**Background**

A small specialist maker sells construction kits to schools through educational dealers. It needs a four-wheel robot car with an ultrasonic rangefinder. Pupils build the car, program it, and take it apart again for the next class. It is a low-priced product, and dealers want to sell single spare pieces for it.

**Goals**

- Follow a dark line on a light floor, and notice things close to the front corners.
- Measure distances from 5 cm to 3 m, straight ahead and to at least 80° on either side.
- Recognise the colour of an object at the nose, and take orders from a phone by radio.
- Run at 0.5 m/s or more on a smooth, level floor, and turn on the spot there.
- Drive for 60 minutes on one charge, a quarter of that time in short turns.
- Go together with hand tools and no soldering. The energy store must come out for charging with only a screwdriver.

**Constraints**

- 2,000 cars a year.
- Each car stands in a storage bay 270 mm long, 170 mm wide and 180 mm high.
- Mass at most 0.9 kg, with 100 g of pupils' own modules on top.
- At least 6 mm of clearance under everything but the wheels, for the edges of mats.
- The frame must accept the maker's existing construction set, which uses M4 screws on a 9 mm grid.
- The controller is an Arduino Nano, which the lessons are written for: two rows of 15 pins at 2.54 mm pitch, 15.24 mm apart. It must plug in.
- One switch cuts the car's own supply to everything.
- No surface within reach may pass 60 °C, even when the car is blocked with its motors on.
- Use is indoors, dry, at 15 to 25 °C. Pupils pick the car up by its edges.

**Design reasoning**

## What the floor asks of each wheel

I size at the limit: 0.9 kg of car and 0.1 kg of modules, so 9.81 N, or 2.45 N a wheel. Running straight takes little. Turning on the spot decides the drive, because it drags the tyres sideways.

| Choice | Sized at the limits | Verdict |
|---|---|---|
| Steered front wheels | 113 mm wheelbase, 35° lock: radius 113 / tan 35° = 161 mm | Can't turn on the spot |
| Fixed wheels, one axle driven | The car turns about its free axle, and the driven one drags sideways 113 mm from it. That takes 113 / 130 = 0.87 of the grip: 0.056 N m a wheel | A third more torque, and not on the spot |
| Fixed wheels, all driven | 0.043 N m a wheel | Chosen |
| Moulded tub as chassis | A tool of about 240 × 150 mm for 2,000 a year | Too much tooling |
| Perforated beams under a flat deck | Small tools, and the set's grid for free | Chosen |

With the axles 56.5 mm from the centre and the wheels 64.5 mm to the side, each wheel must push with 56.5 / 85.7 = 0.66 of its grip. At a friction of 0.8 that is 0.66 × 0.8 × 2.45 = 1.3 N, or 0.043 N m on a 33 mm radius.

## Motors, cells and bridge as one chain

The bought gear motor has a 48:1 gearbox. At 6 V it turns at 200 rpm, and stalls at 0.078 N m and 1 A. Two protected 18650 cells give 7.4 V. An L298N double bridge drops 1.4 V plus 1.15 Ω, which also keeps the 6 V motors near their rating: they see 5.4 V running free.

- **Stall:** (7.4 − 1.4) / 9.58 Ω = 0.63 A a motor, so 0.049 N m. A turn needs 0.043.
- **Speed:** 5.4 / 6 × 200 = 180 rpm, which is 0.62 m/s unloaded.
- **Four small cells at 6 V** would give 0.037 N m even at the same resistance, and the car wouldn't turn.
- **A 120:1 gearbox** would turn the car easily, but run at 0.25 m/s.

A turn takes more than twice the motor's rated torque of 0.02 N m, so turns last seconds.

The wheel hangs on the gearbox's acetal shaft, in plain bores. At the start of the flats the moment is 2.45 N × 18.5 mm = 45 N mm, and in a turn the sideways drag adds up to 1.5 N × 33 mm = 49 N mm. On about 10 mm³ that is 9 MPa. But inside the gearbox the shaft's core is only 2.5 mm thick: about 79 N mm on 1.5 mm³ give 51 MPa, reversed at each turn, where acetal lasts at some 25 MPa. A motor with a steel shaft must replace it.

## A frame that follows the 9 mm grid

Two long beams (189 × 27 × 4 mm) carry two motors each, and two short beams (99 mm) close the ends. The motor's screws take the place of the grid holes at 36 mm. Its shaft lies 20.5 mm further out, which sets the axles at 56.5 mm. The motor's peg in a 4.2 mm hole and its two screws locate the axle. The hub reaches through a window of the beam.

Every beam hangs from the deck on angles, so one deck squares the frame. The deck is a 238 mm circle cut to 150 mm, with four wheel bays. At deck height the tyre has 1.4 mm or more to the bay's edges.

## Cells low, between the motors

The gearboxes leave 53 mm between them, and a 41 mm wide cell holder hangs there. That keeps the weight low and the deck free. A guard plate 0.4 mm under the cells keeps them in and takes the scrapes. Its underside is 13.5 mm above the floor, and its screw heads are at 11 mm. The line sensors hang lowest, at 46.5 − 30 − 1.6 − 7 = 7.9 mm.

## One rangefinder that looks round

Three fixed rangefinders would see three directions. One on a 9 g servo sees all of them, 90° to either side. Bringing a 20 g head at 25 mm radius to 500°/s in 0.05 s takes about 0.002 N m; the servo stalls at 0.15. A hot-bent holder sits on the servo's horn: the middle screw holds it on, and two outer ones turn it.

## Pieces and how they are made

| Piece | Count | Material and process | What the process asks |
|---|---|---|---|
| Deck, cell guard | 1 each | Polycarbonate, 3 mm, milled | Flat outline, no mould; inner corners of at least 0.8 mm for a 1.5 mm cutter, edges deburred |
| Nose plate | 1 | Polycarbonate, 3 mm, milled | The same |
| Rangefinder holder | 1 | Polycarbonate, milled, bent hot | One bend, 3 mm inside radius; dried first, or it blisters |
| Long and short beams | 2 each | ABS, moulded | 1° draft from the middle |
| Small and large angles | 10 and 1 | ABS, moulded | Two slides, 0.5° draft |
| Rim | 4 | ABS, moulded | Two slides for the tyre's seat |
| Tyre | 4 | Natural rubber, pressed | Loose core, segmented mould |
| Heat sink | 1 | Aluminium 6063-T6, extruded | Constant section, two tapped holes |
| Expansion and driver boards | 1 each | FR4, etched and soldered | Through-hole connectors |

Moulds suit the beams, small angles and rims, which run from 4,000 to 20,000 a year. The large angle, at 2,000, has the weakest case for its tool.

Motors, servo, sensor modules, cells with their holder, breadboard, switch and fasteners are bought.

## Wires that pupils can follow

Most signal leads are plug-in jumpers that arch over the boards. The ribbon to the head loops highest, at about 150 mm, which gives it slack for panning. Motor, servo, line-sensor and supply leads pass through openings in the deck. Motor, switch and cell leads end in screw terminals, so nothing is soldered on the car. A cable tie under the deck takes the pull on the switch's leads.

The driver's fuse holds 1.6 A and trips at 3.2 A. It carries straight running (0.8 A). A short turn takes about 2.2 A, or 1.3 A root-mean-square over the hour; near the hot bridge the fuse holds less, so that has to be tested.

## Building it and taking it apart

1. Solder both boards at the factory, and screw the heat sink to the driver.
2. Fit servo, switch, standoffs and nose to the deck.
3. Bolt angles and motors to the beams, then hang the beams under the deck.
4. Add sensors, cell holder, boards and breadboard, then the head.
5. Plug in the wires. The plugs at the colour and infrared sensors go on earlier, with the sensors.
6. Stretch the tyres over the rims, and push on the wheels with a finger behind the shaft's inner end.
7. Put in the cells, and close the guard with two screws.

The same two screws open it for charging.

## Against the brief

| Target | Verdict |
|---|---|
| Bay 270 × 170 × 180 mm | Met: about 240 × 154 mm, and about 155 mm over the loops if the wires are laid as planned |
| 0.9 kg | Estimated at 0.7 kg, perhaps 0.8; to be weighed |
| 100 g of modules | Included in the 1 kg used for sizing; to be tested with the turn |
| 0.5 m/s | 0.62 m/s unloaded at 7.4 V, and about 0.56 at 0.2 A a motor; **missed** below about 7 V, which the new bridge's smaller drop must mend; to be tested loaded and with the cells nearly empty |
| Turn on the spot | To be tested: 0.043 of 0.049 N m at a friction of 0.8 and 7.4 V; **missed** below about 6.7 V, where the car stalls; the harder tyres must lower that limit to 6.0 V |
| 60 minutes | **Missed** for the motors' heat: the charge lasts 2.2 Ah / (0.75 × 1.0 + 0.25 × 2.4 A) = 1.6 h, but the motors' root-mean-square torque is 0.022 N m against 0.020 rated. Harder tyres with a friction of at most 0.7 must bring it to 0.022 × 0.7 / 0.8 = 0.019 N m; the rubber for that has to be found by trial, and will be stiffer to stretch over the rims |
| 6 mm clearance | Met: 7.9 mm |
| 80° to each side, 5 cm to 3 m | The head turns 90° and the module is rated for 2 to 400 cm; stray echoes from the nose plate and wires are to be tested |
| Line, corners, colour, radio | A module for each; to be tested. The HC-05 can't serve iPhones; for those a Bluetooth Low Energy module must replace it |
| 9 mm grid | Met at the front and rear beams, by 4.2 mm holes 9 mm apart; wheels and motors cover most of the long beams' holes |
| Plug-in controller | Met: two 15-way sockets, 15.24 mm apart |
| Hand tools, no soldering, cells out with a screwdriver | Met: leads plug in or clamp, and two cross-head screws free the cells |
| One switch | Met: it breaks the cells' red lead before it feeds either board; a USB lead still feeds the controller, sensors and servo, but not the wheels' motors |
| 60 °C | **Missed** when blocked, and in long use with many turns |
| Low price | Not costed; tools and pieces must be priced before release |
| Single spares | Met: units unscrew, unplug or pull off; only the breadboard is peeled off and the tie cut |
| Picked up by the edges | Met: all 9.81 N on one side tab give 9.81 × 25.5 / 72 = 3.5 MPa; polycarbonate yields at about 60 |

**Heat.** Stalled, each half of the bridge turns 1.25 A × 2.84 V into heat, 7.1 W in all. The 10 g sink holds about 9 J/K, so it gains 40 K in about a minute. The stall draws 2.5 A, which may not trip the fuse, and only the bridge's thermal cut-out protects it. A blocked car must be switched off. Steady driving gives 1.5 W and about 35 K, which also reaches the limit in a 25 °C room. With a quarter of the time in turns the mean is 2.6 W, and about 60 K. The L298N is cheap and robust, but this can burn a pupil: a MOSFET bridge must replace it, with a cut-out that stops blocked motors whatever the pupils' program does. It drops less, and two full cells give 2 × 4.2 = 8.4 V, so it must also hold the motors to their 6 V; their heat and the fuse have to be worked out anew.

**Grip.** At a friction of 1.0 a turn needs 0.053 N m, and a fully loaded car stalls. A clean, smooth floor can grip rubber that hard, so the harder tyres must prevent it.

**Falls.** An acrylic deck can crack in a fall from a desk, first at the pointed wings ahead of and behind the wheels. It would be a cheap spare, but its broken edges can cut a pupil. So deck, nose plate, cell guard and rangefinder holder are of polycarbonate, milled instead of lasered, which costs more.

**Wheel fit.** The press fit should take 30 to 75 N by estimate; to be tested. Its ribs wear each time a class pulls the wheels off; if they don't last, a screw must hold each wheel.

**Open points.** The model that follows doesn't have these yet:

- MOSFET bridge with cut-out and 6 V limit: holds up the release.
- Gear motor with a steel shaft: needed before release too.
- Bluetooth Low Energy module: needed wherever iPhones are to steer the car.
- Harder tyres: hold it up until the motors pass an hour's drive with turns.

design.py (build123d, millimetres) builds the pieces and their assembly, and ends with product, the parts list, where each made piece names the folder of its shop programs. Its other words: bodies: what moves as one, the first standing still; joins: how the copies of a body hold; joints: a tree, each at 0 in the pose drawn; couples: gears, screws, belts and cables; rolls: how it runs on the floor; cables: drawn only; order: each copy with the way it comes from, and how far; show: about six seconds of the product at work; along: threaded on before the wire is fixed; yearly: how many are made in a year; spec: the ratings, loads, sizes and flows of such a product; drives: what moves each axis; unit: two parts of one bought reducer or screw. Part 1 of 3:

FILE: design.py
"""Four-wheel educational robot car with a panning ultrasonic rangefinder. x is forward, y is the robot's left."""

import math

from build123d import *


UP, DOWN, FORE, AFT, LEFT, RIGHT = (0, 0, 1), (0, 0, -1), (1, 0, 0), (-1, 0, 0), (0, 1, 0), (0, -1, 0)
STANDING = (Align.CENTER, Align.CENTER, Align.MIN)
SIDES = (-1, 1)

# Beams and angles
GRID = 9
GRID_HOLE = 4.2  # M4 clearance
LEAD_IN = 0.3
BEAM_ROWS, LONG_COLUMNS, SHORT_COLUMNS = 3, 21, 11
BEAM_H, BEAM_T = BEAM_ROWS * GRID, 4
BEAM_CORNER, BEAM_EDGE, BEAM_DRAFT = 1.5, 0.6, 1
WINDOW = 10.5
SHORT_WINDOW_AT = 4 * GRID
LONG_WINDOW_AT, LONG_WINDOW_L = 6.5 * GRID, 14.5  # passes the wheel's hub
FRAME_X, FRAME_Y = LONG_COLUMNS * GRID / 2, SHORT_COLUMNS * GRID / 2  # the long beams' ends and outer faces
ANGLE_T, ANGLE_DRAFT = 4, 0.5
SMALL_ANGLE = (27, 22, 9, 0.5, 0)  # upright, foot, width, inside radius, bevel of the heel
LARGE_ANGLE = (28, 32, 29, 2, 3)  # holds the rear beam
UPRIGHT_HOLES = (1.5 * GRID, 2.5 * GRID)
FOOT_HOLES = [ANGLE_T + (k + 0.5) * GRID for k in range(3)]
FRONT_ANGLE_Y = 2 * GRID
CORNER_ANGLE_X = GRID / 2 - FRAME_X  # in the rear corners; with those at the middle they keep the long beams in line
FRONT_CORNER_X = FRAME_X - 1.5 * GRID  # an angle behind each front tyre ties the long beam's front end to the deck
MOTOR_BOLT_HOLE = 3.2  # the long beam's holes at the TT gear motor's screws and peg have the motor's spacing, and locate it
NUT_POCKET = (7.2, 2)  # across flats and deep, for an ISO 4035 M4 nut that lies flush between the motors' tails

# Wheels
TYRE_D, TYRE_W, TYRE_WALL = 66, 25, 1.6
TYRE_STRETCH = 0.5  # by which the beads are smaller than their seat
CROWN_W, SHOULDER_W, SHOULDER_DROP, SHOULDER_R = 12, 23, 1, 2
TREAD_PITCHES, TREAD_DEPTH = 24, 0.8
BLOCK_L, BLOCK_SKEW = 6.2, 3
CHEVRON_ROW, SHOULDER_ROW = (0.8, 5.8), (7.4, 13)
RIM_D, RIM_WALL = 52, 1.6
RIM_FACE, RIM_BACK = 12.5, -11.3  # from the tyre's middle; the inner flange clears the motor's screws
SEAT_D, SEAT_W, LIP_D = 49, 20, 48
LIP_BEAD, LIP_STEP = 1.2, 0.5
RIM_DRAFT = 1
DISC_T, DISC_DROP, CENTRE_DROP = 2, 2.8, 0.8
DISH_D, DISH_FLOOR_D, DISH_DEPTH = 18, 9, 4
HUB_CAP_D, HUB_CAP_H = 8, 0.8
SPOKES, SPOKE_TIP, SPOKE_FLARE, SPOKE_EDGE = 5, 6.8, 11, 0.6
OPENING_D, OPENING_CORNER = 41.5, 2.5
RIB_T, RIB_ROOT, RIB_H = 1.3, 0.4, (9, 4)  # behind each spoke; its height at the hub and at the rim
HUB_D, HUB_CORE_D, HUB_GAP = 8, 3.2, 1
BORE_D, BORE_FLATS, BORE_DRAFT = 5.5, 3.75, 0.6  # for the TT gear motor's 5.4 x 3.6 shaft; the flats carry the torque
CRUSH, CRUSH_RIB_D, CRUSH_LEAD = 0.15, 1, 3.5  # four ribs in the bore are this much tighter than the shaft; a hand pushes the wheel on
TRACK = 129
AXLE_Z = TYRE_D / 2

# TT gear motor, in its own frame: the shaft is z, the wheel's side is up, the motor lies at -x
GEARBOX_X, GEARBOX_W, GEARBOX_T, GEARBOX_WALL = (-26, 11), 22.5, 18.8, 1.2
CRADLE_END, CRADLE_T, HOOK_X, LUG_X = -38, 17, -31, 14.3
PEG_X, PEG_D, PEG_H = -11, 4, 2  # on the side that lies against the beam
MOTOR_HOLE_X, MOTOR_HOLE_PITCH = 20.5, 17.5
SHELL_SCREWS = [(-23.3, side * 5.6) for side in SIDES]
SHAFT_D, SHAFT_FLATS, SHAFT_OUT, SHAFT_CORE_D = 5.4, 3.6, 9, 2.5
CAN_D, CAN_FLATS, CAN_END, CAP_END = 20.1, 15.1, -46, -51
TAG_X, TAG_Y, TAG_Z = -48.5, 5.5, 0.2
STRAP_W, STRAP_T = 5.4, 0.8
MODULE, BACKLASH, PRESSURE_ANGLE = 0.5, 0.12, 20  # gears and tooth counts
PINION_TEETH, CROWN_TEETH = 9, 24
SPUR_STAGES = [(12, 36), (16, 32), (12, 36)]  # driver and follower, from the crown gear to the output
STAGE_Z = [(2.0, 4.4), (12.5, 14.2), (14.9, 17.4)]
IDLER_X, IDLER_PIN_D = -MODULE * sum(SPUR_STAGES[0]) / 2, 2
THIRD_RATIO = -SPUR_STAGES[2][1] / SPUR_STAGES[2][0]
SECOND_RATIO = -THIRD_RATIO * SPUR_STAGES[1][1] / SPUR_STAGES[1][0]
CROWN_RATIO = -SECOND_RATIO * SPUR_STAGES[0][1] / SPUR_STAGES[0][0]
MOTOR_RATIO = -CROWN_RATIO * CROWN_TEETH / PINION_TEETH  # 48
MOTOR_SCREW_X = 4 * GRID
AXLE_X = MOTOR_SCREW_X + MOTOR_HOLE_X
GEARBOX_Y = FRAME_Y - BEAM_T - GEARBOX_T  # its inner face
HUB_END = FRAME_Y - BEAM_T + HUB_GAP - TRACK / 2  # from the wheel's middle plane
WHEELS = {"front right": (1, -1, 14), "front left": (1, 1, 14), "rear right": (-1, -1, 34), "rear left": (-1, 1, 34)}  # end, side, angle of a spoke

# Deck
DECK_R, DECK_W, DECK_T = 119, 150, 3
BAY_X = (24, 88)
TAB_CORNER, WING_CORNER, BAY_CORNER = 4, 1.5, 2
MILLED_CORNER = 0.8  # of the plates' small openings, for a 1.5 mm cutter
DECK_UNDER = AXLE_Z + BEAM_H / 2
DECK_TOP = DECK_UNDER + DECK_T
CLEAR = {2: 2.2, 2.5: 2.9, 3: 3.4, 4: 4.5}  # clearance holes by thread
SENSOR_WAY_X, SENSOR_WAY_Y, CABLE_WAY_D = 30, (9, 23), 6  # ways for the leads
MOTOR_WAY, MOTOR_WAY_L = (-23.5, 22), 14
SUPPLY_WAY, SUPPLY_WAY_D = (-73, -23), 5

# Nose
NOSE_X, NOSE_ANGLE_Y = 111.5, 12.5
NOSE_W, NOSE_H, NOSE_T, NOSE_CORNER = 34, 27, 3, 0.5
NOSE_SLOT = (16, 3.2)
COLOUR_W, COLOUR_H, COLOUR_Z = 15.5, 20.5, 14.5  # the colour sensor, its middle above the deck
COLOUR_HOLES = [(side * 4.8, 7.4) for side in SIDES]
COLOUR_PINS_Y = -8.5

# Micro servo and head
SERVO_X = AXLE_X
SERVO_L, SERVO_W, SERVO_AXIS = 22.8, 12.2, 6.1
SERVO_UP, SERVO_DOWN = 6.8, 15.9
SERVO_MID = SERVO_AXIS - SERVO_L / 2
EARS_L, EAR_T, EAR_PITCH = 32.3, 2.5, 27.8
EAR_HOLES = [(SERVO_MID + side * EAR_PITCH / 2, 0) for side in SIDES]
COLLAR_D, COLLAR_H, GEAR_COVER_D = 11.6, 4, 5.6
SPLINE_D, SPLINE_H, SPLINE_TEETH = 4.8, 3, 20
SERVO_PLAY, SERVO_NOTCH = 0.5, (1.3, 5)  # the notch passes the lead, folded against the case
HORN_REACH, HORN_T, HORN_PILOT = 16, 1.5, 1.2
HORN_SCREW_Y, HORN_SCREW_D = 8.5, 1.7
HORN_TOP = SERVO_UP + COLLAR_H + SPLINE_H + 1.2
PAN, PAN_RANGE = -30, 90
HOLDER_W, HOLDER_T, HOLDER_BEND = 50, 3, 3
HOLDER_BACK, HOLDER_FACE, HOLDER_CORNER = -8, 12, 3
HOLDER_EYE_D, HOLDER_NOTCH_R = 16.4, 2.5  # the eyes pass the HC-SR04's 16 mm cans
EYE_Y, EYE_Z = 13, 21.5
RANGER_W, RANGER_H, RANGER_CAN_D, RANGER_CAN_H = 45, 20, 16, 12
RANGER_MID, CRYSTAL_H, RANGER_HEADER_TOP = 0.5, 3.5, 9  # the crystal is an HC-49S
CAN_GROOVES, CAN_GROOVE = (8.4, 9.8), (0.5, 0.15)  # rolled into the cans: heights, width and depth
RANGER_HOLE, RANGER_SCREW_D, RANGER_SPACER = (20.5, 8.25), 1.6, 4  # tapped spacers lock a screw in each lower hole; nuts hold these in the holder
RANGER_POSTS = [(side * RANGER_HOLE[0], RANGER_MID - RANGER_HOLE[1]) for side in SIDES]

# Boards, headers and plugs
PCB_T = 1.6
PITCH, PIN, PIN_HOLE = 2.54, 0.64, 1.0  # 0.1 inch headers
CONTACT_GRIP = 0.03
CONTACT = PIN - CONTACT_GRIP
BAR, PIN_OUT, PIN_TAIL = 2.5, 6, 3
SOCKET_H, PLUG_L = 8.5, 14
STANDOFF_H, BOARD_HOLE, BOARD_CORNER = 8, 2.7, 2
BOARD_Z = DECK_TOP + STANDOFF_H
BOARD_TOP = BOARD_Z + PCB_T


def row(count, middle=0.0):
    """Places at the headers' pitch about a middle."""
    return [middle + (k - (count - 1) / 2) * PITCH for k in range(count)]


def corners(x, y):
    return [(a * x, b * y) for a in SIDES for b in SIDES]


# Expansion board, with places from its middle
EXPANSION_AT, EXPANSION_SIZE = (-58, 6.5), (58, 54)
EXPANSION_HOLES = [(-26, -24), (-24.5, 24), (26, -24), (26, 24)]  # the rear left screw clears the corner angle
NANO_X, NANO_SIZE, NANO_PINS, NANO_ROW = -8, (43.2, 17.8), 15, 3 * PITCH  # Arduino Nano
DIGITAL_PINS = (4, 12, 11, 10, 9, 8, 7, 6, 5, 13, 3, 2)  # from the rear; the Nano's own LED loads D13, so the receiver's port has D4
ANALOG_X, DIGITAL_X = row(8, 7), row(len(DIGITAL_PINS), 4)
PORT_ROWS = dict(zip("SVG", row(3, 13.7)))  # signal, supply and ground, on each side of the controller
SERIAL_AT = (9, -22)
JACK_AT = (-18.8, -14.5)
JACK_FRONT, JACK_L, JACK_W, JACK_H, JACK_AXIS = -13.7, 14.5, 9, 11, 6.5
JACK_TAGS, JACK_SLOT = [(0, 0, 90), (-6, 0, 90), (-3, -4.7, 0)], (3, 1)
BARREL_D, BARREL_PIN, BARREL_L = 5.5, 2.1, 9.5  # DC plug 5.5 x 2.1
GRIP_L, GRIP_W, GRIP_H, GRIP_RIBS, GRIP_RIB_PITCH = 22, 13, 11, 7, 2
SUPPLY_TERMINAL_L, SUPPLY_TERMINAL_PITCH = 3, 5
INERTIAL_X, INERTIAL_PINS = 24.5, 8
SOUNDER_AT, SOUNDER_D, SOUNDER_H, SOUNDER_PITCH = (-18.5, 16), 12, 8.5, 7.6
RISER_H = 20  # of the infrared receiver

# Driver board, with places from its middle
DRIVER_AT, DRIVER_SIZE, DRIVER_HOLES = (3.5, 17), (43, 43), corners(18.5, 18.5)
BRIDGE_Y, BRIDGE_W, BRIDGE_TAB_T, BRIDGE_HOLE_Z = -11, 20, 1.6, 18  # L298N in Multiwatt 15; y is the back of its tab
BRIDGE_PINS = [(3.5 * PITCH - k * PITCH / 2, 4.58 if k % 2 else 9.66) for k in range(15)]
SINK_W, SINK_H, SINK_BASE, SINK_BOSS = 23, 30, 2.2, 6
SINK_SCREW_Y, SINK_SCREW_D, SINK_THREAD_L = -3.5, 2.5, 6  # a screw from below holds the sink on the board
FINS, FIN_T, FIN_REACH, WING_REACH = 6, 1.1, 10, 6
TERMINAL_PITCH, TERMINAL_FRONT, TERMINAL_BACK, TERMINAL_H = 5, 4, 3.6, 10
TERMINAL_HOLE, TERMINAL_WIRE_Z = 1.3, 3.5
MOTOR_TERMINAL_AT, POWER_TERMINAL_AT, LOGIC_AT = (17.5, 8), (7.7, 17.5), (-7.6, 19)
CELLS_POLE, GROUND_POLE, SWITCHED_POLE = range(3)  # of the power terminal, from the front; the first only joins the cells' lead to the switch's
FUSE_AT, FUSE_SIZE, FUSE_PITCH, FUSE_LEAD, FUSE_LIFT = (POWER_TERMINAL_AT[0], 11.6), (8.9, 3, 13), 5.1, 0.6, 2
FUSE_HOLD = 1.6  # amperes; it trips at twice that

# Breadboard, 170 points
BREAD_AT, BREAD_SIZE, BREAD_H, BREAD_PAD = (-4.5, -30.25), (46, 34.5), 8, 0.8
BREAD_COLUMNS = row(17)
BREAD_ROWS = row(5, -3.5 * PITCH) + row(5, 3.5 * PITCH)
BREAD_TOP = DECK_TOP + BREAD_PAD + BREAD_H
RADIO_SIZE, RADIO_HOLE = (15.6, 37.5), (6.5, 4)  # the Bluetooth module, and the column and row of its middle

# Infrared sensors: an obstacle sensor above the deck and a line sensor below it share a screw
SENSOR_AT, SENSOR_SPLAY, SENSOR_W = (71.5, 31.5), 21, 14
SENSOR_SPACER, LINE_STANDOFF = 3, 30
OBSTACLE_X, LINE_X = (-7, 24), (-22, 10.5)
LAMP_Y, LAMP_Z, LAMP_TIP = 3.4, 4, 34

# Cells and switch
CELL_D, CELL_L, CELL_BAY, CELL_PITCH = 18.4, 68, 18.7, 20  # 18650 with its protection circuit
TRAY_X, TRAY_SIZE, TRAY_FLOOR, TRAY_SEAT = -13.5, (77, 41, 20), 3.2, 2  # hangs between the motors
TRAY_HOLES = [(-18, -10), (18, 10)]
CELL_SEAT, CELL_LIP = TRAY_SIZE[0] / 2 - 2.6, 0.7
PLUS, MINUS = SIDES  # the holder's bays whose rear contacts are the pack's poles: the stud on a cell's button, and the spring on the other's base
EYELET_D, EYELET_OUT = 2.5, 0.4
GUARD_REACH, GUARD_LUG, GUARD_CORNER, GUARD_STANDOFF = 44, 5.5, 4, 30  # a plate under the cells keeps them in and takes the scrapes
SWITCH_AT, SWITCH_D, SWITCH_BUSH, SWITCH_CASE = (-77, -30), 6, 9, (13.2, 7.9, 9.7)
SWITCH_PIVOT, SWITCH_LEVER, SWITCH_TILT, SWITCH_TAGS = 6.9, 11, 12.5, (-4.7, 0)
SWITCH_TAG = (0.8, 2, 4.2)
KEYWAY, TAB_WASHER, TAB_REACH, TAB, TAB_HOLE = (0.9, 0.4), (11, 0.5), 6.4, (1.8, 2), 2.4  # a tab washer keeps the switch from turning
TIE_BUNDLE, TIE_STRAP, TIE_HEAD = 2.9, (1, 2.5), (5, 4.7, 3.6)  # under the deck, it takes the pull on the switch's leads

# Fasteners, by thread
PAN_HEADS = {RANGER_SCREW_D: (3.2, 1.3), HORN_SCREW_D: (3.2, 1.4), 2: (4, 1.6), 3: (5.6, 2.4), 4: (8, 3.1)}
BUTTON_HEADS = {2.5: (4.7, 1.4, 1.5), 4: (7.6, 2.2, 2.5)}  # across, high and key; low enough to clear motors, tyres and sensors
NUTS = {RANGER_SCREW_D: (3.2, 1.3), 2: (4, 1.6), 2.5: (5, 2), 3: (5.5, 2.4), 4: (7, 3.2)}
LOCK_COLLARS = {3: (5.2, 4), 4: (6.6, 5)}  # of nylon-insert nuts: across, and the whole height
SUNK_HEAD, SQUARE_NUT, SWITCH_NUT, THIN_NUT = (6.72, 1.86), (4, 1.2), (8, 2), (7, 2)
WASHER_D, WASHER_T = 7, 0.5  # M3
STUD_L, STANDOFF_THREAD = 6, 8


def slab(xs, ys, zs, mode=Mode.ADD):
    """A box between limits."""
    with Locations((min(xs), min(ys), min(zs))):
        Box(abs(xs[1] - xs[0]), abs(ys[1] - ys[0]), abs(zs[1] - zs[0]), align=Align.MIN, mode=mode)


def blocks(length, width, zs, places=((0, 0),), mode=Mode.ADD):
    """Upright boxes between two heights."""
    with Locations(*[(x, y, min(zs)) for x, y in places]):
        Box(length, width, abs(zs[1] - zs[0]), align=STANDING, mode=mode)


def posts(d, zs, places=((0, 0),), mode=Mode.ADD):
    """Upright cylinders between two heights."""
    with Locations(*[(x, y, min(zs)) for x, y in places]):
        Cylinder(d / 2, abs(zs[1] - zs[0]), align=STANDING, mode=mode)


def rods(d, xs, places, mode=Mode.ADD):
    """Cylinders along x, at places given as y and z."""
    with Locations(*[Location((min(xs), y, z), (0, 90, 0)) for y, z in places]):
        Cylinder(d / 2, abs(xs[1] - xs[0]), align=STANDING, mode=mode)


def span(size):
    return -size / 2, size / 2


def slope(degrees):
    return math.tan(math.radians(degrees))


def near(vertices, x, y):
    return vertices.sort_by_distance((x, y, 0))[0]


# Frame


def beam(columns, window_at, window_l, fixings=()):
    """Each fixing, given as diameter and place, stands for the nearest hole of the grid."""
    windows = [(side * window_at, 0) for side in SIDES]
    grid = [((i - (columns - 1) / 2) * GRID, (k - (BEAM_ROWS - 1) / 2) * GRID) for i in range(columns) for k in range(BEAM_ROWS)]
    holes = [(x, y) for x, y in grid if (y or abs(abs(x) - window_at) > window_l / 2) and all(math.dist((x, y), at) > GRID / 2 for _, at in fixings)]
    with BuildPart() as part:
        with BuildSketch():
            RectangleRounded(columns * GRID, BEAM_H, BEAM_CORNER)
        extrude(amount=BEAM_T / 2, both=True, taper=BEAM_DRAFT)
        fillet(part.edges().group_by(Axis.Z)[0] + part.edges().group_by(Axis.Z)[-1], BEAM_EDGE)
        with BuildSketch():
            with Locations(*windows):
                RectangleRounded(window_l, WINDOW, 0.5)
        extrude(amount=BEAM_T / 2, both=True, taper=-BEAM_DRAFT, mode=Mode.SUBTRACT)
        posts(GRID_HOLE, span(BEAM_T), holes, Mode.SUBTRACT)
        for d, at in fixings:
            posts(d, span(BEAM_T), [at], Mode.SUBTRACT)
        chamfer(part.edges().filter_by(GeomType.CIRCLE).filter_by(lambda e: e.is_closed), LEAD_IN)
    return part.part


def make_long_beam():
    """z points to the wheels."""
    bolts = [(MOTOR_BOLT_HOLE, at) for at in corners(MOTOR_SCREW_X, MOTOR_HOLE_PITCH / 2)]
    pegs = [(GRID_HOLE, (side * (AXLE_X + PEG_X), 0)) for side in SIDES]
    flats, depth = NUT_POCKET
    with BuildPart() as part:
        add(beam(LONG_COLUMNS, LONG_WINDOW_AT, LONG_WINDOW_L, bolts + pegs))
        with BuildSketch(Plane.XY.offset(depth - BEAM_T / 2)):
            RegularPolygon(flats / 2, 6, major_radius=False, rotation=30)
        extrude(amount=-depth, taper=-BEAM_DRAFT, mode=Mode.SUBTRACT)
        mouth = part.faces().sort_by(Axis.Z)[0].inner_wires().sort_by_distance((0, 0, 0))[0]
        chamfer(mouth.edges(), LEAD_IN)
    return part.part


def make_short_beam():
    return beam(SHORT_COLUMNS, SHORT_WINDOW_AT, WINDOW)


def angle_holes(size):
    """Holes of the upright and of the foot, each as distance from the corner and place across."""
    foot, width = size[1:3]
    count = int(width // GRID)
    across = [(k - (count - 1) / 2) * GRID for k in range(count)]
    return [(a, z) for a in UPRIGHT_HOLES for z in across], [(a, z) for a in FOOT_HOLES if a < foot for z in across]


def angle(size):
    """The foot lies along x and the upright along y. The two outer faces are flat; the others have draft from the middle."""
    upright, foot, width, root, heel = size
    in_upright, in_foot = angle_holes(size)
    with BuildPart() as part:
        with BuildSketch() as section:
            back = [(-1, heel + 1), (heel + 1, -1)] if heel else [(-1, -1)]
            Polygon(*back, (foot, -1), (foot, ANGLE_T), (ANGLE_T, ANGLE_T), (ANGLE_T, upright), (-1, upright), align=None)
            fillet(near(section.vertices(), ANGLE_T, ANGLE_T), root)
        extrude(amount=width / 2, both=True, taper=ANGLE_DRAFT)
        split(bisect_by=Plane.YZ)
        split(bisect_by=Plane.ZX)
        with Locations(*[Plane((0, y, z), z_dir=AFT) for y, z in in_upright], *[Plane((x, 0, z), z_dir=RIGHT) for x, z in in_foot]):
            CounterSinkHole(GRID_HOLE / 2, GRID_HOLE / 2 + LEAD_IN, ANGLE_T + 0.2, 90)
    return part.part


def make_small_angle():
    return angle(SMALL_ANGLE)


def make_large_angle():
    return angle(LARGE_ANGLE)


def moved(places, by):
    return [(x + by[0], y + by[1]) for x, y in places]


TAB_BOLTS = [(0, side * (FRAME_Y + FOOT_HOLES[1])) for side in SIDES]
FRONT_BOLTS = [(FRAME_X - FOOT_HOLES[1], side * FRONT_ANGLE_Y) for side in SIDES]
REAR_BOLTS = [(FOOT_HOLES[2] - FRAME_X, side * GRID) for side in SIDES]
CORNER_BOLTS, FRONT_CORNER_BOLTS = [[(x, side * (FRAME_Y - BEAM_T - FOOT_HOLES[1])) for side in SIDES] for x in (CORNER_ANGLE_X, FRONT_CORNER_X)]
NOSE_BOLTS = [(NOSE_X - FOOT_HOLES[0], side * NOSE_ANGLE_Y) for side in SIDES]
SENSOR_POSTS = [(SENSOR_AT[0], side * SENSOR_AT[1]) for side in SIDES]
TRAY_POSTS = [(TRAY_X + x, -y) for x, y in TRAY_HOLES]
GUARD_HOLES = [(end * GUARD_REACH, 0) for end in SIDES]
GUARD_POSTS = moved(GUARD_HOLES, (TRAY_X, 0))
EXPANSION_POSTS, DRIVER_POSTS = moved(EXPANSION_HOLES, EXPANSION_AT), moved(DRIVER_HOLES, DRIVER_AT)


def make_deck():
    inner, outer = BAY_X
    with BuildPart() as deck:
        with BuildSketch() as plate:
            Circle(DECK_R)
            Rectangle(3 * DECK_R, DECK_W, mode=Mode.INTERSECT)
            with Locations(*corners((inner + outer) / 2, DECK_W / 2)):
                Rectangle(outer - inner, DECK_W - 2 * FRAME_Y, mode=Mode.SUBTRACT)  # wheel bays
            fillet([near(plate.vertices(), *p) for p in corners(inner, DECK_W / 2)], TAB_CORNER)
            fillet([near(plate.vertices(), *p) for p in corners(inner, FRAME_Y) + corners(outer, FRAME_Y)], BAY_CORNER)
            fillet([v for v in plate.vertices() if abs(v.X) > outer - 1 and abs(v.Y) > DECK_W / 2 - 1], WING_CORNER)
            frame = TAB_BOLTS + FRONT_BOLTS + REAR_BOLTS + CORNER_BOLTS + FRONT_CORNER_BOLTS + NOSE_BOLTS
            for thread, places in ((4, frame), (3, SENSOR_POSTS + TRAY_POSTS + GUARD_POSTS), (2.5, EXPANSION_POSTS + DRIVER_POSTS)):
                with Locations(*places):
                    Circle(CLEAR[thread] / 2, mode=Mode.SUBTRACT)
            with Locations((SERVO_X + SERVO_MID, 0)):  # micro servo: window, open to the two ear screws
                RectangleRounded(SERVO_L + SERVO_PLAY, SERVO_W + SERVO_PLAY, MILLED_CORNER, mode=Mode.SUBTRACT)
                SlotCenterToCenter(EAR_PITCH, CLEAR[2], mode=Mode.SUBTRACT)
            with Locations((SERVO_X + SERVO_AXIS, 0)):
                RectangleRounded(2 * SERVO_NOTCH[0], SERVO_NOTCH[1], MILLED_CORNER, mode=Mode.SUBTRACT)
            with Locations(SWITCH_AT):
                Circle(SWITCH_D / 2 + 0.1, mode=Mode.SUBTRACT)
                with Locations((TAB_REACH, 0)):
                    Circle(TAB_HOLE / 2, mode=Mode.SUBTRACT)
            with Locations(SUPPLY_WAY):
                Circle(SUPPLY_WAY_D / 2, mode=Mode.SUBTRACT)
            with Locations((SENSOR_WAY_X, sum(SENSOR_WAY_Y) / 2)):
                SlotCenterToCenter(SENSOR_WAY_Y[1] - SENSOR_WAY_Y[0], CABLE_WAY_D, rotation=90, mode=Mode.SUBTRACT)
            with Locations(MOTOR_WAY):
                SlotOverall(MOTOR_WAY_L, CABLE_WAY_D, rotation=90, mode=Mode.SUBTRACT)
        extrude(amount=DECK_T)
    return deck.part


def make_cell_guard():
    with BuildPart() as guard:
        with BuildSketch() as plate:
            Rectangle(*TRAY_SIZE[:2])
            Rectangle(2 * (GUARD_REACH + GUARD_LUG), 2 * GUARD_LUG)
            fillet(plate.vertices(), GUARD_CORNER)
            with Locations(*GUARD_HOLES):
                Circle(CLEAR[3] / 2, mode=Mode.SUBTRACT)
        extrude(amount=DECK_T)
    return guard.part


def make_nose_plate():
    """y is up from the deck, z is forward."""
    with BuildPart() as plate:
        with BuildSketch():
            RectangleRounded(NOSE_W, NOSE_H, NOSE_CORNER, align=(Align.CENTER, Align.MIN))
            with Locations(*[(side * NOSE_ANGLE_Y, UPRIGHT_HOLES[0]) for side in SIDES]):
                Circle(GRID_HOLE / 2, mode=Mode.SUBTRACT)
            with Locations(*moved(COLOUR_HOLES, (0, COLOUR_Z))):
                Circle(CLEAR[2] / 2, mode=Mode.SUBTRACT)
            with Locations((0, COLOUR_Z + COLOUR_PINS_Y)):  # passes the colour sensor's header
                RectangleRounded(*NOSE_SLOT, MILLED_CORNER, mode=Mode.SUBTRACT)
        extrude(amount=NOSE_T)
    return plate.part


# Rangefinder holder

HOLDER_BEND_X = HOLDER_FACE - HOLDER_T - HOLDER_BEND  # where the foot ends
HOLDER_BEND_Z = HOLDER_T + HOLDER_BEND  # where the face begins


def holder_foot():
    with BuildSketch() as foot:
        with Locations((HOLDER_BACK, 0)):
            Rectangle(HOLDER_BEND_X - HOLDER_BACK, HOLDER_W, align=(Align.MIN, Align.CENTER))
        fillet(foot.vertices().group_by(Axis.X)[0], HOLDER_CORNER)
        with Locations((0, 0), *[(0, side * HORN_SCREW_Y) for side in SIDES]):  # the middle screw holds the head on, the outer two turn it
            Circle(CLEAR[2] / 2, mode=Mode.SUBTRACT)
    return foot.sketch


def holder_face():
    """x is across the head, y is up from the foot's underside."""
    eyes, lobe = [(side * EYE_Y, EYE_Z) for side in SIDES], HOLDER_W / 2 - EYE_Y
    notch = EYE_Z + math.sqrt((lobe + HOLDER_NOTCH_R) ** 2 - EYE_Y**2)
    with BuildSketch() as face:
        with Locations((0, HOLDER_BEND_Z)):
            Rectangle(HOLDER_W, EYE_Z - HOLDER_BEND_Z, align=(Align.CENTER, Align.MIN))
        with Locations(*eyes):
            Circle(lobe)
        Polygon(*eyes, (0, notch), align=None)
        with Locations((0, notch)):
            Circle(HOLDER_NOTCH_R, mode=Mode.SUBTRACT)
        with Locations(*eyes):
            Circle(HOLDER_EYE_D / 2, mode=Mode.SUBTRACT)
        with Locations(*moved(RANGER_POSTS, (0, EYE_Z))):
            Circle(CLEAR[2] / 2, mode=Mode.SUBTRACT)
    return face.sketch


def make_rangefinder_holder():
    with BuildPart() as holder:
        extrude(holder_foot(), HOLDER_T)
        with BuildSketch(Plane.YZ.offset(HOLDER_BEND_X)):
            Rectangle(HOLDER_W, HOLDER_T, align=(Align.CENTER, Align.MIN))
        revolve(axis=Axis((HOLDER_BEND_X, 0, HOLDER_BEND_Z), RIGHT), revolution_arc=90)
        extrude(Plane.YZ.offset(HOLDER_FACE - HOLDER_T) * holder_face(), HOLDER_T, dir=FORE)
    return holder.part


# Wheel


def rim_opening():
    """The opening between the spoke on the x axis and the next one."""
    half, outer = 180 / SPOKES, OPENING_D / 2
    edge = lambda x: Vector(x, SPOKE_TIP / 2 + (outer - x) * slope(SPOKE_FLARE))
    apex = edge((SPOKE_TIP / 2 + outer * slope(SPOKE_FLARE)) / (slope(half) + slope(SPOKE_FLARE)))
    far = edge(RIM_D / 2)
    with BuildSketch() as opening:
        Polygon(apex, far, Vector(far.X, -far.Y).rotate(Axis.Z, 2 * half), align=None)
        fillet(near(opening.vertices(), 0, 0), OPENING_CORNER)
        Circle(outer, mode=Mode.INTERSECT)
        fillet(opening.vertices().sort_by_distance((0, 0, 0))[-2:], 2 * SPOKE_EDGE)
    return opening.sketch


RIM_BORE = SEAT_D / 2 - RIM_WALL - 0.2  # the barrel's inside, behind the spokes
DISC_BACK = [  # the back of the disc, from the axle outward
    (0, RIM_FACE - DISH_DEPTH - DISC_T), (DISH_FLOOR_D / 2 + 0.7, RIM_FACE - DISH_DEPTH - DISC_T),
    (DISH_D / 2 + 0.7, RIM_FACE - CENTRE_DROP - DISC_T), (RIM_BORE, RIM_FACE - DISC_DROP - DISC_T),
]


def make_rim():
    """The axle is z, the wheel's face is up."""
    face, seat, bead, flange, lean = RIM_FACE, SEAT_D / 2, SEAT_W / 2, RIM_D / 2, slope(RIM_DRAFT)
    centre, floor, web, back = face - CENTRE_DROP, face - DISH_DEPTH, DISC_BACK[0][1], DISC_BACK[-1][1]
    bore = SHAFT_OUT - HUB_GAP
    shaft_end = HUB_END + bore
    lip = [(flange, face), (flange - LIP_BEAD, face), (flange - LIP_BEAD - LIP_STEP / 2, face - LIP_STEP), (LIP_D / 2, face - LIP_STEP)]
    cap = [(HUB_CAP_D / 2, floor), (HUB_CAP_D / 2 - HUB_CAP_H / 4, floor + HUB_CAP_H), (0, floor + HUB_CAP_H)]
    with BuildPart() as rim:
        with BuildSketch(Plane.XZ) as section:
            Polygon(
                (0, HUB_END), (HUB_D / 2, HUB_END), (HUB_D / 2 + (web - HUB_END) * lean, web), *DISC_BACK[1:], (RIM_BORE + (back - RIM_BACK) * lean, RIM_BACK),
                (flange, RIM_BACK), (flange, -bead - 0.1), (seat, -bead), (seat, bead), (flange, bead + 0.1), *lip,
                (RIM_BORE, face - DISC_DROP), (DISH_D / 2 + 1, centre), (DISH_D / 2, centre), (DISH_FLOOR_D / 2, floor), *cap,
                align=None,
            )
            fillet([near(section.vertices(), *p) for p in ((DISH_D / 2, centre), DISC_BACK[-1])], 0.9)
            fillet([near(section.vertices(), *p) for p in (lip[0], lip[1], lip[3], cap[1])], 0.6)
            fillet([near(section.vertices(), *p) for p in ((HUB_D / 2, web), (seat, bead), (seat, -bead))], 0.4)
        revolve(axis=Axis.Z)
        with BuildSketch(Plane.XY.offset(back - 1)):
            with PolarLocations(0, SPOKES):
                add(rim_opening())
        extrude(amount=face - back + 2, taper=-3, mode=Mode.SUBTRACT)
        spokes = rim.faces().filter_by(lambda f: len(f.inner_wires()) == SPOKES).sort_by(Axis.Z)[-1]
        fillet(spokes.inner_wires().edges(), SPOKE_EDGE)
        with BuildPart(mode=Mode.PRIVATE) as rib:
            with BuildSketch(Plane.XY.offset(centre - DISC_T / 2)):
                with Locations((HUB_D / 2 - 1, 0)):
                    Rectangle(seat - HUB_D / 2 + 0.5, RIB_T + 0.2, align=(Align.MIN, Align.CENTER))
            extrude(amount=RIM_BACK - centre + 4, taper=RIM_DRAFT)
            with BuildSketch(Plane.XZ):
                Polygon((0, web - RIB_H[0]), (seat, back - RIB_H[1]), (seat, back + 0.4), *[(r, z + 0.4) for r, z in DISC_BACK[::-1]], align=None)
            extrude(amount=RIB_T, both=True, mode=Mode.INTERSECT)
        with PolarLocations(0, SPOKES):
            add(rib.part)
        fillet(rim.edges(Select.NEW), RIB_ROOT)
        with BuildPart(mode=Mode.SUBTRACT):  # flats and ribs have no draft
            with Locations((0, 0, HUB_END)):
                Cone(BORE_D / 2 + bore * slope(BORE_DRAFT), BORE_D / 2, bore, align=STANDING)
                Box(BORE_FLATS, HUB_D, bore, align=STANDING, mode=Mode.INTERSECT)
        with Locations((0, 0, shaft_end)):
            cored = web + HUB_CAP_H - shaft_end
            Cone(HUB_CORE_D / 2, HUB_CORE_D / 2 - cored * lean, cored, align=STANDING, mode=Mode.SUBTRACT)
        chamfer(rim.faces().sort_by(Axis.Z)[0].inner_wires()[0].edges(), LEAD_IN)
        x, y = [(size - CRUSH + CRUSH_RIB_D) / 2 for size in (SHAFT_FLATS, SHAFT_D)]
        crush_ribs = [(x, 0), (-x, 0), (0, y), (0, -y)]
        posts(CRUSH_RIB_D, (HUB_END + CRUSH_LEAD, shaft_end), crush_ribs)
        with Locations(*[(*at, HUB_END + LEAD_IN) for at in crush_ribs]):
            Cone(CRUSH_RIB_D / 10, CRUSH_RIB_D / 2, CRUSH_LEAD - LEAD_IN, align=STANDING)
    return rim.part


def both_sides(half):
    """A closed section from the corners of its upper half."""
    return [(r, -z) for r, z in half] + half[::-1]


def make_tyre():
    seat, flange, bead, wall = SEAT_D / 2 - TYRE_STRETCH, RIM_D / 2, SEAT_W / 2, TYRE_W / 2
    crown, shoulder = TYRE_D / 2, SHOULDER_W / 2
    groove = crown - TREAD_DEPTH
    roof = groove - TYRE_WALL
    with BuildPart(mode=Mode.PRIVATE) as tread:  # one pitch: two chevron blocks and two shoulder blocks
        with BuildSketch(Plane.YZ.offset(flange + 2.5)):
            for side in SIDES:
                for (a, b), skew in ((CHEVRON_ROW, BLOCK_SKEW), (SHOULDER_ROW, 0)):
                    outline = [(-BLOCK_L / 2 - skew, side * a), (BLOCK_L / 2 - skew, side * a), (BLOCK_L / 2, side * b), (-BLOCK_L / 2, side * b)]
                    Polygon(*outline[::side], align=None)
        extrude(amount=crown)
        with BuildSketch(Plane.XZ) as section:
            Polygon(*both_sides([(flange + 2, wall - 0.3), (crown - SHOULDER_DROP, shoulder), (crown, CROWN_W / 2)]), align=None)
            fillet([near(section.vertices(), crown, side * shoulder) for side in SIDES], SHOULDER_R)
        revolve(axis=Axis.Z, mode=Mode.INTERSECT)
    with BuildPart() as tyre:
        with BuildSketch(Plane.XZ):  # the beads lie behind the rim's flanges
            bulge = [(flange + 0.2, wall - 0.9), (flange + 1.5, wall), (groove - 2.4, shoulder + 0.5)]
            Polygon(*both_sides([(seat, bead - 0.5), (seat + 0.5, bead), (flange + 0.1, bead + 0.1), *bulge, (groove - 0.9, shoulder - 1.3), (groove, CROWN_W / 2)]), align=None)
        revolve(axis=Axis.Z)
        with PolarLocations(0, TREAD_PITCHES):
            add(tread.part)
        with BuildSketch(Plane.XZ):  # hollow
            Polygon(*both_sides([(seat, bead - 2), (flange + 1, bead - 2), (flange + 2.2, shoulder - 1.6), (roof - SHOULDER_DROP, shoulder - 1.6), (roof, CROWN_W / 2)]), align=None)
        revolve(axis=Axis.Z, mode=Mode.SUBTRACT)
    return tyre.part


# Heat sink and circuit boards


def sink_outline():
    """The extruded section. The bridge's tab lies on y = 0, between the two wings; the fins point to -y."""
    pitch = (SINK_W - FIN_T) / (FINS - 1)
    roots = [-SINK_BOSS if k == FINS // 2 - 1 else -SINK_BASE for k in range(FINS - 1)]
    points = [(-SINK_W / 2, WING_REACH)]
    for k in range(FINS):
        x = k * pitch - SINK_W / 2
        points += [(x, -FIN_REACH), (x + FIN_T, -FIN_REACH)]
        if k < FINS - 1:
            points += [(x + FIN_T, roots[k]), (x + pitch, roots[k])]
    wing = SINK_W / 2 - FIN_T
    return points + [(SINK_W / 2, WING_REACH), (wing, WING_REACH), (wing, 0), (-wing, 0), (-wing, WING_REACH)]


def make_heat_sink():
    with BuildPart() as sink:
        with BuildSketch():
            Polygon(*sink_outline(), align=None)
        extrude(amount=SINK_H)
        with Locations(Plane((0, 0, BRIDGE_HOLE_Z), z_dir=LEFT)):
            Hole(3 / 2, FIN_REACH)  # M3
        posts(SINK_SCREW_D, (0, SINK_THREAD_L + 2), [(0, SINK_SCREW_Y)], Mode.SUBTRACT)  # M2.5
    return sink.part


NANO_HOLES = [(x, side * NANO_ROW) for side in SIDES for x in row(NANO_PINS, NANO_X)]
ANALOG_HOLES = [(x, -y) for x in ANALOG_X for y in PORT_ROWS.values()]
DIGITAL_HOLES = [(x, y) for x in DIGITAL_X for y in PORT_ROWS.values()]
SERIAL_HOLES = [(x, SERIAL_AT[1]) for x in row(4, SERIAL_AT[0])]
INERTIAL_HOLES = [(INERTIAL_X, y) for y in row(INERTIAL_PINS)]
SOUNDER_HOLES = moved([(side * SOUNDER_PITCH / 2, 0) for side in SIDES], SOUNDER_AT)
BRIDGE_HOLES = moved(BRIDGE_PINS, (0, BRIDGE_Y))
SINK_HOLE = (0, BRIDGE_Y + SINK_SCREW_Y)
FUSE_LEADS = [(side * FUSE_PITCH / 2, 0) for side in SIDES]
FUSE_HOLES = moved(FUSE_LEADS, FUSE_AT)
LOGIC_HOLES = [(x, LOGIC_AT[1]) for x in row(6, LOGIC_AT[0])]


def poles(count):
    return [(k - (count - 1) / 2) * TERMINAL_PITCH for k in range(count)]


MOTOR_TERMINAL_HOLES = {end: moved([(0, y) for y in poles(2)], (end * MOTOR_TERMINAL_AT[0], MOTOR_TERMINAL_AT[1])) for end in SIDES}
POWER_TERMINAL_HOLES = moved([(x, 0) for x in poles(3)], POWER_TERMINAL_AT)


def make_expansion_board():
    with BuildPart() as board:
        with BuildSketch():
            RectangleRounded(*EXPANSION_SIZE, BOARD_CORNER)
            with Locations(*[Location((x + JACK_AT[0], y + JACK_AT[1]), turn) for x, y, turn in JACK_TAGS]):
                SlotOverall(*JACK_SLOT, mode=Mode.SUBTRACT)
        extrude(amount=PCB_T)
        posts(BOARD_HOLE, (0, PCB_T), EXPANSION_HOLES, Mode.SUBTRACT)
        posts(PIN_HOLE, (0, PCB_T), NANO_HOLES + ANALOG_HOLES + DIGITAL_HOLES + SERIAL_HOLES + INERTIAL_HOLES + SOUNDER_HOLES, Mode.SUBTRACT)
    return board.part


def make_driver_board():
    with BuildPart() as board:
        with BuildSketch():
            RectangleRounded(*DRIVER_SIZE, BOARD_CORNER)
        extrude(amount=PCB_T)
        posts(BOARD_HOLE, (0, PCB_T), DRIVER_HOLES + [SINK_HOLE], Mode.SUBTRACT)
        posts(PIN_HOLE, (0, PCB_T), BRIDGE_HOLES + LOGIC_HOLES + FUSE_HOLES, Mode.SUBTRACT)
        posts(TERMINAL_HOLE, (0, PCB_T), MOTOR_TERMINAL_HOLES[1] + MOTOR_TERMINAL_HOLES[-1] + POWER_TERMINAL_HOLES, Mode.SUBTRACT)
    return board.part



# Bought: TT gear motor

MOTOR_Z = GEARBOX_T / 2
MOTOR_HOLES = [(-MOTOR_HOLE_X, side * MOTOR_HOLE_PITCH / 2) for side in SIDES]


def two_flats(d, flats):
    with BuildSketch() as section:
        Circle(d / 2)
        Rectangle(flats, d, mode=Mode.INTERSECT)
    return section.sketch


def can_section(d, flats, x):
    return Plane((x, 0, MOTOR_Z), x_dir=UP, z_dir=AFT) * two_flats(d, flats)


def gearbox_shell(keep):
    (back, front), wall = GEARBOX_X, GEARBOX_WALL
    with BuildPart() as shell:
        slab(GEARBOX_X, span(GEARBOX_W), (0, GEARBOX_T))
        fillet(shell.edges().filter_by(Axis.Z).group_by(Axis.X)[-1], 5)
        with BuildSketch(Plane.XY.offset(wall)) as room:
            with Locations((back + 2, 0)):
                Rectangle(front - back - 2 - wall, GEARBOX_W - 2 * wall, align=(Align.MIN, Align.CENTER))
            fillet(room.vertices().group_by(Axis.X)[-1], 5 - wall)
            with Locations(*MOTOR_HOLES, *SHELL_SCREWS):
                Circle(2.4, mode=Mode.SUBTRACT)  # bosses
        extrude(amount=GEARBOX_T - 2 * wall, mode=Mode.SUBTRACT)
        extrude(can_section(GEARBOX_W - 0.1, CRADLE_T, back), back - CRADLE_END)  # cradle
        extrude(can_section(CAN_D, CAN_FLATS, back), back - CRADLE_END, mode=Mode.SUBTRACT)
        rods(6.2, (back, back + 2.5), [(0, MOTOR_Z)], Mode.SUBTRACT)
        for zs in ((0.1, MOTOR_Z - CRADLE_T / 2), (MOTOR_Z + CRADLE_T / 2, GEARBOX_T - 0.1)):
            blocks(2, 3, zs, [(HOOK_X, 0)])
        slab((front, LUG_X + 2.5), span(5), (MOTOR_Z, MOTOR_Z + 2.5))
        posts(PEG_D, (GEARBOX_T, GEARBOX_T + PEG_H), [(PEG_X, 0)])
        posts(3.1, (0, GEARBOX_T), MOTOR_HOLES + [(LUG_X, 0)], Mode.SUBTRACT)
        posts(SHAFT_D + 0.1, (0, GEARBOX_T), mode=Mode.SUBTRACT)
        posts(IDLER_PIN_D, (0.4, GEARBOX_T - 0.4), [(IDLER_X, 0)], Mode.SUBTRACT)
        posts(2, (0, 14), SHELL_SCREWS, Mode.SUBTRACT)
        posts(3.6, (0, 2), SHELL_SCREWS, Mode.SUBTRACT)
        split(bisect_by=Plane.XY.offset(MOTOR_Z), keep=keep)
    return shell.part


def make_gearbox_inner_shell():
    return gearbox_shell(Keep.BOTTOM)


def make_gearbox_outer_shell():
    return gearbox_shell(Keep.TOP)


def make_gearbox_pin_and_screws():
    with BuildPart() as steel:
        posts(IDLER_PIN_D, (0.4, GEARBOX_T - 0.4), [(IDLER_X, 0)])
        posts(2, (2, 14), SHELL_SCREWS)
        posts(3.4, (0.6, 2), SHELL_SCREWS)
        blocks(2.2, 0.5, (0.6, 1.4), SHELL_SCREWS, Mode.SUBTRACT)
        blocks(0.5, 2.2, (0.6, 1.4), SHELL_SCREWS, Mode.SUBTRACT)
    return steel.part


def make_motor_can():
    front = GEARBOX_X[0]
    with BuildPart() as can:
        extrude(can_section(CAN_D, CAN_FLATS, front), front - CAN_END)
        rods(6.1, (front, front + 1.6), [(0, MOTOR_Z)])
        rods(13.2, (CAN_END, front - 0.8), [(0, MOTOR_Z)], Mode.SUBTRACT)  # between the magnets
        rods(2.06, (front - 1, front + 2), [(0, MOTOR_Z)], Mode.SUBTRACT)
    return can.part


def make_motor_cap():
    with BuildPart() as cap:
        extrude(can_section(CAN_D, CAN_FLATS, CAN_END), CAN_END - CAP_END)
        fillet(cap.faces().sort_by(Axis.X)[0].edges(), 1)
        rods(10, (CAP_END - 1, CAP_END), [(0, MOTOR_Z)])
        rods(2.06, (CAP_END - 0.5, CAN_END), [(0, MOTOR_Z)], Mode.SUBTRACT)
        rods(6, (CAN_END - 3.5, CAN_END), [(0, MOTOR_Z)], Mode.SUBTRACT)  # round the commutator
    return cap.part


def make_motor_tags():
    with BuildPart() as tags:
        blocks(2, 0.4, (TAG_Z, MOTOR_Z - CAN_FLATS / 2), [(TAG_X, side * TAG_Y) for side in SIDES])
    return tags.part


def make_motor_strap():
    end = CAP_END - 1
    with BuildPart() as strap:
        with BuildSketch(Plane.XZ) as loop:
            with Locations((end - STRAP_T, MOTOR_Z)):
                Rectangle(HOOK_X + 3 - end + STRAP_T, CRADLE_T + 2 * STRAP_T, align=(Align.MIN, Align.CENTER))
            with Locations((end, MOTOR_Z)):
                Rectangle(HOOK_X + 3 - end, CRADLE_T, align=(Align.MIN, Align.CENTER), mode=Mode.SUBTRACT)
            fillet(loop.vertices().group_by(Axis.X)[0], 1.5)
        extrude(amount=STRAP_W / 2, both=True)
        blocks(2, 3.2, (0, GEARBOX_T), [(HOOK_X, 0)], Mode.SUBTRACT)
    return strap.part


def teeth(count, turn=0.0):
    """A spur gear's section, with a tooth on the x axis when turn, in pitches, is 0."""
    pitch, pressure = MODULE * count / 2, math.radians(PRESSURE_ANGLE)
    involute = lambda a: math.tan(a) - a
    half = lambda r: (math.pi * MODULE / 2 - BACKLASH) / (2 * pitch) + involute(pressure) - involute(math.acos(min(1, pitch * math.cos(pressure) / r)))
    radii = (pitch - 1.25 * MODULE, pitch, pitch + 0.9 * MODULE)
    flanks = [(r, -half(r)) for r in radii] + [(r, half(r)) for r in reversed(radii)]
    points = [(r * math.cos(a + 2 * math.pi * (k + turn) / count), r * math.sin(a + 2 * math.pi * (k + turn) / count)) for k in range(count) for r, a in flanks]
    with BuildSketch() as section:
        Polygon(*points, align=None)
    return section.sketch


def spur(count, zs, turn=0.0):
    extrude(Plane.XY.offset(zs[0]) * teeth(count, turn), zs[1] - zs[0])


def make_motor_rotor():
    """The axis is z, from the can's front."""
    can = GEARBOX_X[0] - CAN_END
    with BuildPart() as rotor:
        posts(12.6, (-can + 4, -4))  # three wound poles
        with PolarLocations(5, 3):
            blocks(4, 1.4, (-can + 4, -4), mode=Mode.SUBTRACT)
        posts(4.4, (-can - 3, -can + 4))  # commutator
        posts(2, (CAP_END - GEARBOX_X[0] - 0.4, 5))
        posts(4, (-4, -0.9))
        spur(PINION_TEETH, (4, 9), 0.5)
    return rotor.part


def make_crown_gear():
    pitch, root = MODULE * CROWN_TEETH / 2, MOTOR_Z - MODULE * (PINION_TEETH / 2 + 1.3)
    with BuildPart() as gear:
        with BuildSketch(Plane.YZ.offset(pitch - 0.6)):
            Polygon((-0.42, root), (0.42, root), (0.1, root + 2.1 * MODULE), (-0.1, root + 2.1 * MODULE), align=None)
        tooth = extrude(amount=1.4, mode=Mode.PRIVATE)
        posts(2 * pitch + 2, (root - 1.3, root))
        with PolarLocations(0, CROWN_TEETH):
            add(tooth)
        spur(SPUR_STAGES[0][0], (GEARBOX_WALL + 0.1, root - 1.3))
        posts(4, (root, STAGE_Z[1][0] - 0.1))
        posts(IDLER_PIN_D + 0.08, (0, GEARBOX_T), mode=Mode.SUBTRACT)
    return gear.part


def make_second_gear():
    with BuildPart() as gear:
        spur(SPUR_STAGES[0][1], STAGE_Z[0], 0.5)
        spur(SPUR_STAGES[1][0], (STAGE_Z[0][1], STAGE_Z[2][0] - 0.1), 0.5)
        posts(SHAFT_CORE_D + 0.08, (0, GEARBOX_T), mode=Mode.SUBTRACT)
    return gear.part


def make_third_gear():
    with BuildPart() as gear:
        spur(SPUR_STAGES[1][1], STAGE_Z[1])
        spur(SPUR_STAGES[2][0], (STAGE_Z[1][1], GEARBOX_T - GEARBOX_WALL - 0.1))
        posts(IDLER_PIN_D + 0.08, (0, GEARBOX_T), mode=Mode.SUBTRACT)
    return gear.part


def make_output_shaft():
    with BuildPart() as shaft:
        spur(SPUR_STAGES[2][1], STAGE_Z[2], 0.5)
        posts(SHAFT_CORE_D, (0, GEARBOX_T))
        for zs, end, way in (((STAGE_Z[2][1], GEARBOX_T + 0.5), GEARBOX_T + 0.5, UP), ((-0.5, STAGE_Z[0][0] - 0.1), -0.5, DOWN)):
            posts(SHAFT_D, zs)
            extrude(Plane.XY.offset(end) * two_flats(SHAFT_D, SHAFT_FLATS), SHAFT_OUT - 0.5, dir=way)
        chamfer(shaft.edges().group_by(Axis.Z)[0] + shaft.edges().group_by(Axis.Z)[-1], LEAD_IN)
    return shaft.part


# Bought: micro servo, with the underside of its ears on z = 0

COLLAR_TOP = SERVO_UP + COLLAR_H


def make_servo_case():
    with BuildPart() as case:
        blocks(SERVO_L, SERVO_W, (-SERVO_DOWN, SERVO_UP), [(SERVO_MID, 0)])
        fillet(case.edges().filter_by(Axis.Z), 0.6)
        for z in (EAR_T + 1, 4 - SERVO_DOWN):  # seams of lid and floor
            with BuildSketch(Plane.XY.offset(z)):
                with Locations((SERVO_MID, 0)):
                    Rectangle(SERVO_L + 1, SERVO_W + 1)
                    Rectangle(SERVO_L - 0.5, SERVO_W - 0.5, mode=Mode.SUBTRACT)
            extrude(amount=0.25, mode=Mode.SUBTRACT)
        with BuildSketch():
            with Locations((SERVO_MID, 0)):
                RectangleRounded(EARS_L, SERVO_W, 1)
        extrude(amount=EAR_T)
        posts(CLEAR[2], (0, EAR_T), EAR_HOLES, Mode.SUBTRACT)
        posts(COLLAR_D, (SERVO_UP, COLLAR_TOP))
        posts(GEAR_COVER_D, (SERVO_UP, COLLAR_TOP), [(-COLLAR_D / 2 - 0.8, 0)])
        posts(SPLINE_D + 0.1, (COLLAR_TOP - 5, COLLAR_TOP), mode=Mode.SUBTRACT)
    return case.part


def spline():
    with BuildSketch() as section:
        Circle(SPLINE_D / 2)
        with PolarLocations(SPLINE_D / 2, SPLINE_TEETH):
            Rectangle(0.5, 0.3, mode=Mode.SUBTRACT)
    return section.sketch

def make_servo_output():
    with BuildPart() as output:
        posts(SPLINE_D, (COLLAR_TOP - 5, COLLAR_TOP + 0.5))
        extrude(Plane.XY.offset(COLLAR_TOP + 0.5) * spline(), SPLINE_H - 0.5)
        posts(2, (COLLAR_TOP - 1.5, COLLAR_TOP + SPLINE_H), mode=Mode.SUBTRACT)
    return output.part


def make_servo_horn():
    low = COLLAR_TOP + 0.5
    with BuildPart() as horn:
        posts(SPLINE_D + 2.4, (low, HORN_TOP))
        with BuildSketch(Plane.XY.offset(HORN_TOP - HORN_T)):
            tip = HORN_REACH - 2
            Polygon((3.2, 0), (2, tip), (-2, tip), (-3.2, 0), (-2, -tip), (2, -tip), align=None)
            with Locations((0, tip), (0, -tip)):
                Circle(2)
            with Locations(*[(0, side * (HORN_SCREW_Y + k * 2.7)) for side in SIDES for k in (-1, 0, 1, 2)]):
                Circle(HORN_PILOT / 2, mode=Mode.SUBTRACT)
        extrude(amount=HORN_T)
        extrude(Plane.XY.offset(low) * spline(), SPLINE_H - 0.5, mode=Mode.SUBTRACT)
        posts(CLEAR[2], (low, HORN_TOP), mode=Mode.SUBTRACT)
    return horn.part


# Bought: HC-SR04 rangefinder; y is up and z is forward, from the board's front between the cans

RANGER_CANS = [(side * EYE_Y, 0) for side in SIDES]
RANGER_PINS = [(x, RANGER_HEADER_TOP - 0.7) for x in row(4)]
RANGER_BEHIND = -PCB_T - BAR / 2
MESH_D, MESH_DEPTH = 12.6, 3


def make_rangefinder_board():
    with BuildPart() as board:
        blocks(RANGER_W, RANGER_H, (-PCB_T, 0), [(0, RANGER_MID)])
        posts(1.8, (-PCB_T, 0), moved(corners(*RANGER_HOLE), (0, RANGER_MID)), Mode.SUBTRACT)
    return board.part


def make_rangefinder_cans():
    with BuildPart() as cans:
        posts(RANGER_CAN_D, (0, RANGER_CAN_H), RANGER_CANS)
        fillet(cans.edges().group_by(Axis.Z)[-1], 0.6)
        with BuildSketch(*[Plane.XY.offset(z) for z in CAN_GROOVES]):
            with Locations(*RANGER_CANS):
                Circle(RANGER_CAN_D / 2 + 1)
                Circle(RANGER_CAN_D / 2 - CAN_GROOVE[1], mode=Mode.SUBTRACT)
        extrude(amount=CAN_GROOVE[0], mode=Mode.SUBTRACT)
        posts(MESH_D + 0.4, (RANGER_CAN_H - MESH_DEPTH - 1, RANGER_CAN_H), RANGER_CANS, Mode.SUBTRACT)
        with BuildSketch():
            with Locations((0, -7.3)):
                SlotOverall(10, 3.6)  # crystal
        extrude(amount=CRYSTAL_H)
        posts(1.5, (0, 0.8), RANGER_PINS)
        for x in row(4):
            blocks(PIN, PIN_OUT, (RANGER_BEHIND - PIN / 2, RANGER_BEHIND + PIN / 2), [(x, RANGER_HEADER_TOP + PIN_OUT / 2)])
    return cans.part


def make_rangefinder_parts():
    floor = RANGER_CAN_H - MESH_DEPTH
    with BuildPart() as parts:
        posts(MESH_D + 0.4, (floor - 1, RANGER_CAN_H - 0.2), RANGER_CANS)
        posts(MESH_D - 0.4, (floor, RANGER_CAN_H), RANGER_CANS, Mode.SUBTRACT)
        mesh = [(x + i * 1.5, k * 1.5) for x, _ in RANGER_CANS for i in range(-3, 4) for k in range(-3, 4) if math.hypot(i, k) < 3.3]
        blocks(1, 1, (floor - 0.5, floor), mesh, Mode.SUBTRACT)
        blocks(4 * PITCH, BAR, (-PCB_T - BAR, -PCB_T), [(0, RANGER_HEADER_TOP - BAR / 2)])
        blocks(4, 9, (-PCB_T - 1.5, -PCB_T), [(-14, 0), (0, -2), (14, 0)])
    return parts.part


# Bought: APDS-9960 colour and gesture sensor; y is up and z is forward, from the board's back


def make_colour_sensor_board():
    with BuildPart() as board:
        blocks(COLOUR_W, COLOUR_H, (0, PCB_T))
        posts(CLEAR[2], (0, PCB_T), COLOUR_HOLES, Mode.SUBTRACT)
    return board.part


def make_colour_sensor_parts():
    with BuildPart() as parts:
        blocks(2.4, 4, (PCB_T, PCB_T + 1.3), [(0, 5)])
        blocks(2, 1.3, (PCB_T, PCB_T + 1), [(0, -5.4)])
        blocks(1.2, 1.6, (PCB_T, PCB_T + 0.5), [(x, 0.6) for x in (-2.2, 0, 2.2)])
        blocks(6 * PITCH, BAR, (-BAR, 0), [(0, COLOUR_PINS_Y)])
    return parts.part


def make_colour_sensor_pins():
    pins = [(x, COLOUR_PINS_Y) for x in row(6)]
    with BuildPart() as metal:
        blocks(PIN, PIN, (-BAR - PIN_OUT, -BAR), pins)
        posts(1.7, (PCB_T, PCB_T + 0.8), pins)
        blocks(1.4, 0.8, (PCB_T, PCB_T + 0.6), [(x, 0.6 + side * 1.2) for x in (-5.8, -2.2, 0, 2.2, 5.8) for side in SIDES])
        blocks(0.9, 1.5, (PCB_T, PCB_T + 0.8), [(side * x, y) for side in SIDES for x, y in ((2.1, -3), (1.5, -5.4))])
    return metal.part


def make_colour_sensor_capacitor():
    with BuildPart() as capacitor:
        blocks(3.2, 1.6, (PCB_T, PCB_T + 1.5), [(0, -3)])
    return capacitor.part


# Bought: infrared sensors, from the screw hole in the board's bare side; x is forward

HEADER_Z = PCB_T + BAR / 2
OBSTACLE_TRIMMER, LINE_TRIMMER, TRIMMER = (15, -3), (-8.5, 0), (7, 7, 4.6)
REFLECTOR_X = 6.8


def sensor_board(xs):
    with BuildPart() as board:
        slab(xs, span(SENSOR_W), (0, PCB_T))
        posts(3.2, (0, PCB_T), mode=Mode.SUBTRACT)
    return board.part


def sensor_bar(rear):
    slab((rear, rear + BAR), span(3 * PITCH), (PCB_T, PCB_T + BAR))


def sensor_pins(rear):
    blocks(PIN_OUT, PIN, (HEADER_Z - PIN / 2, HEADER_Z + PIN / 2), [(rear - PIN_OUT / 2, y) for y in row(3)])
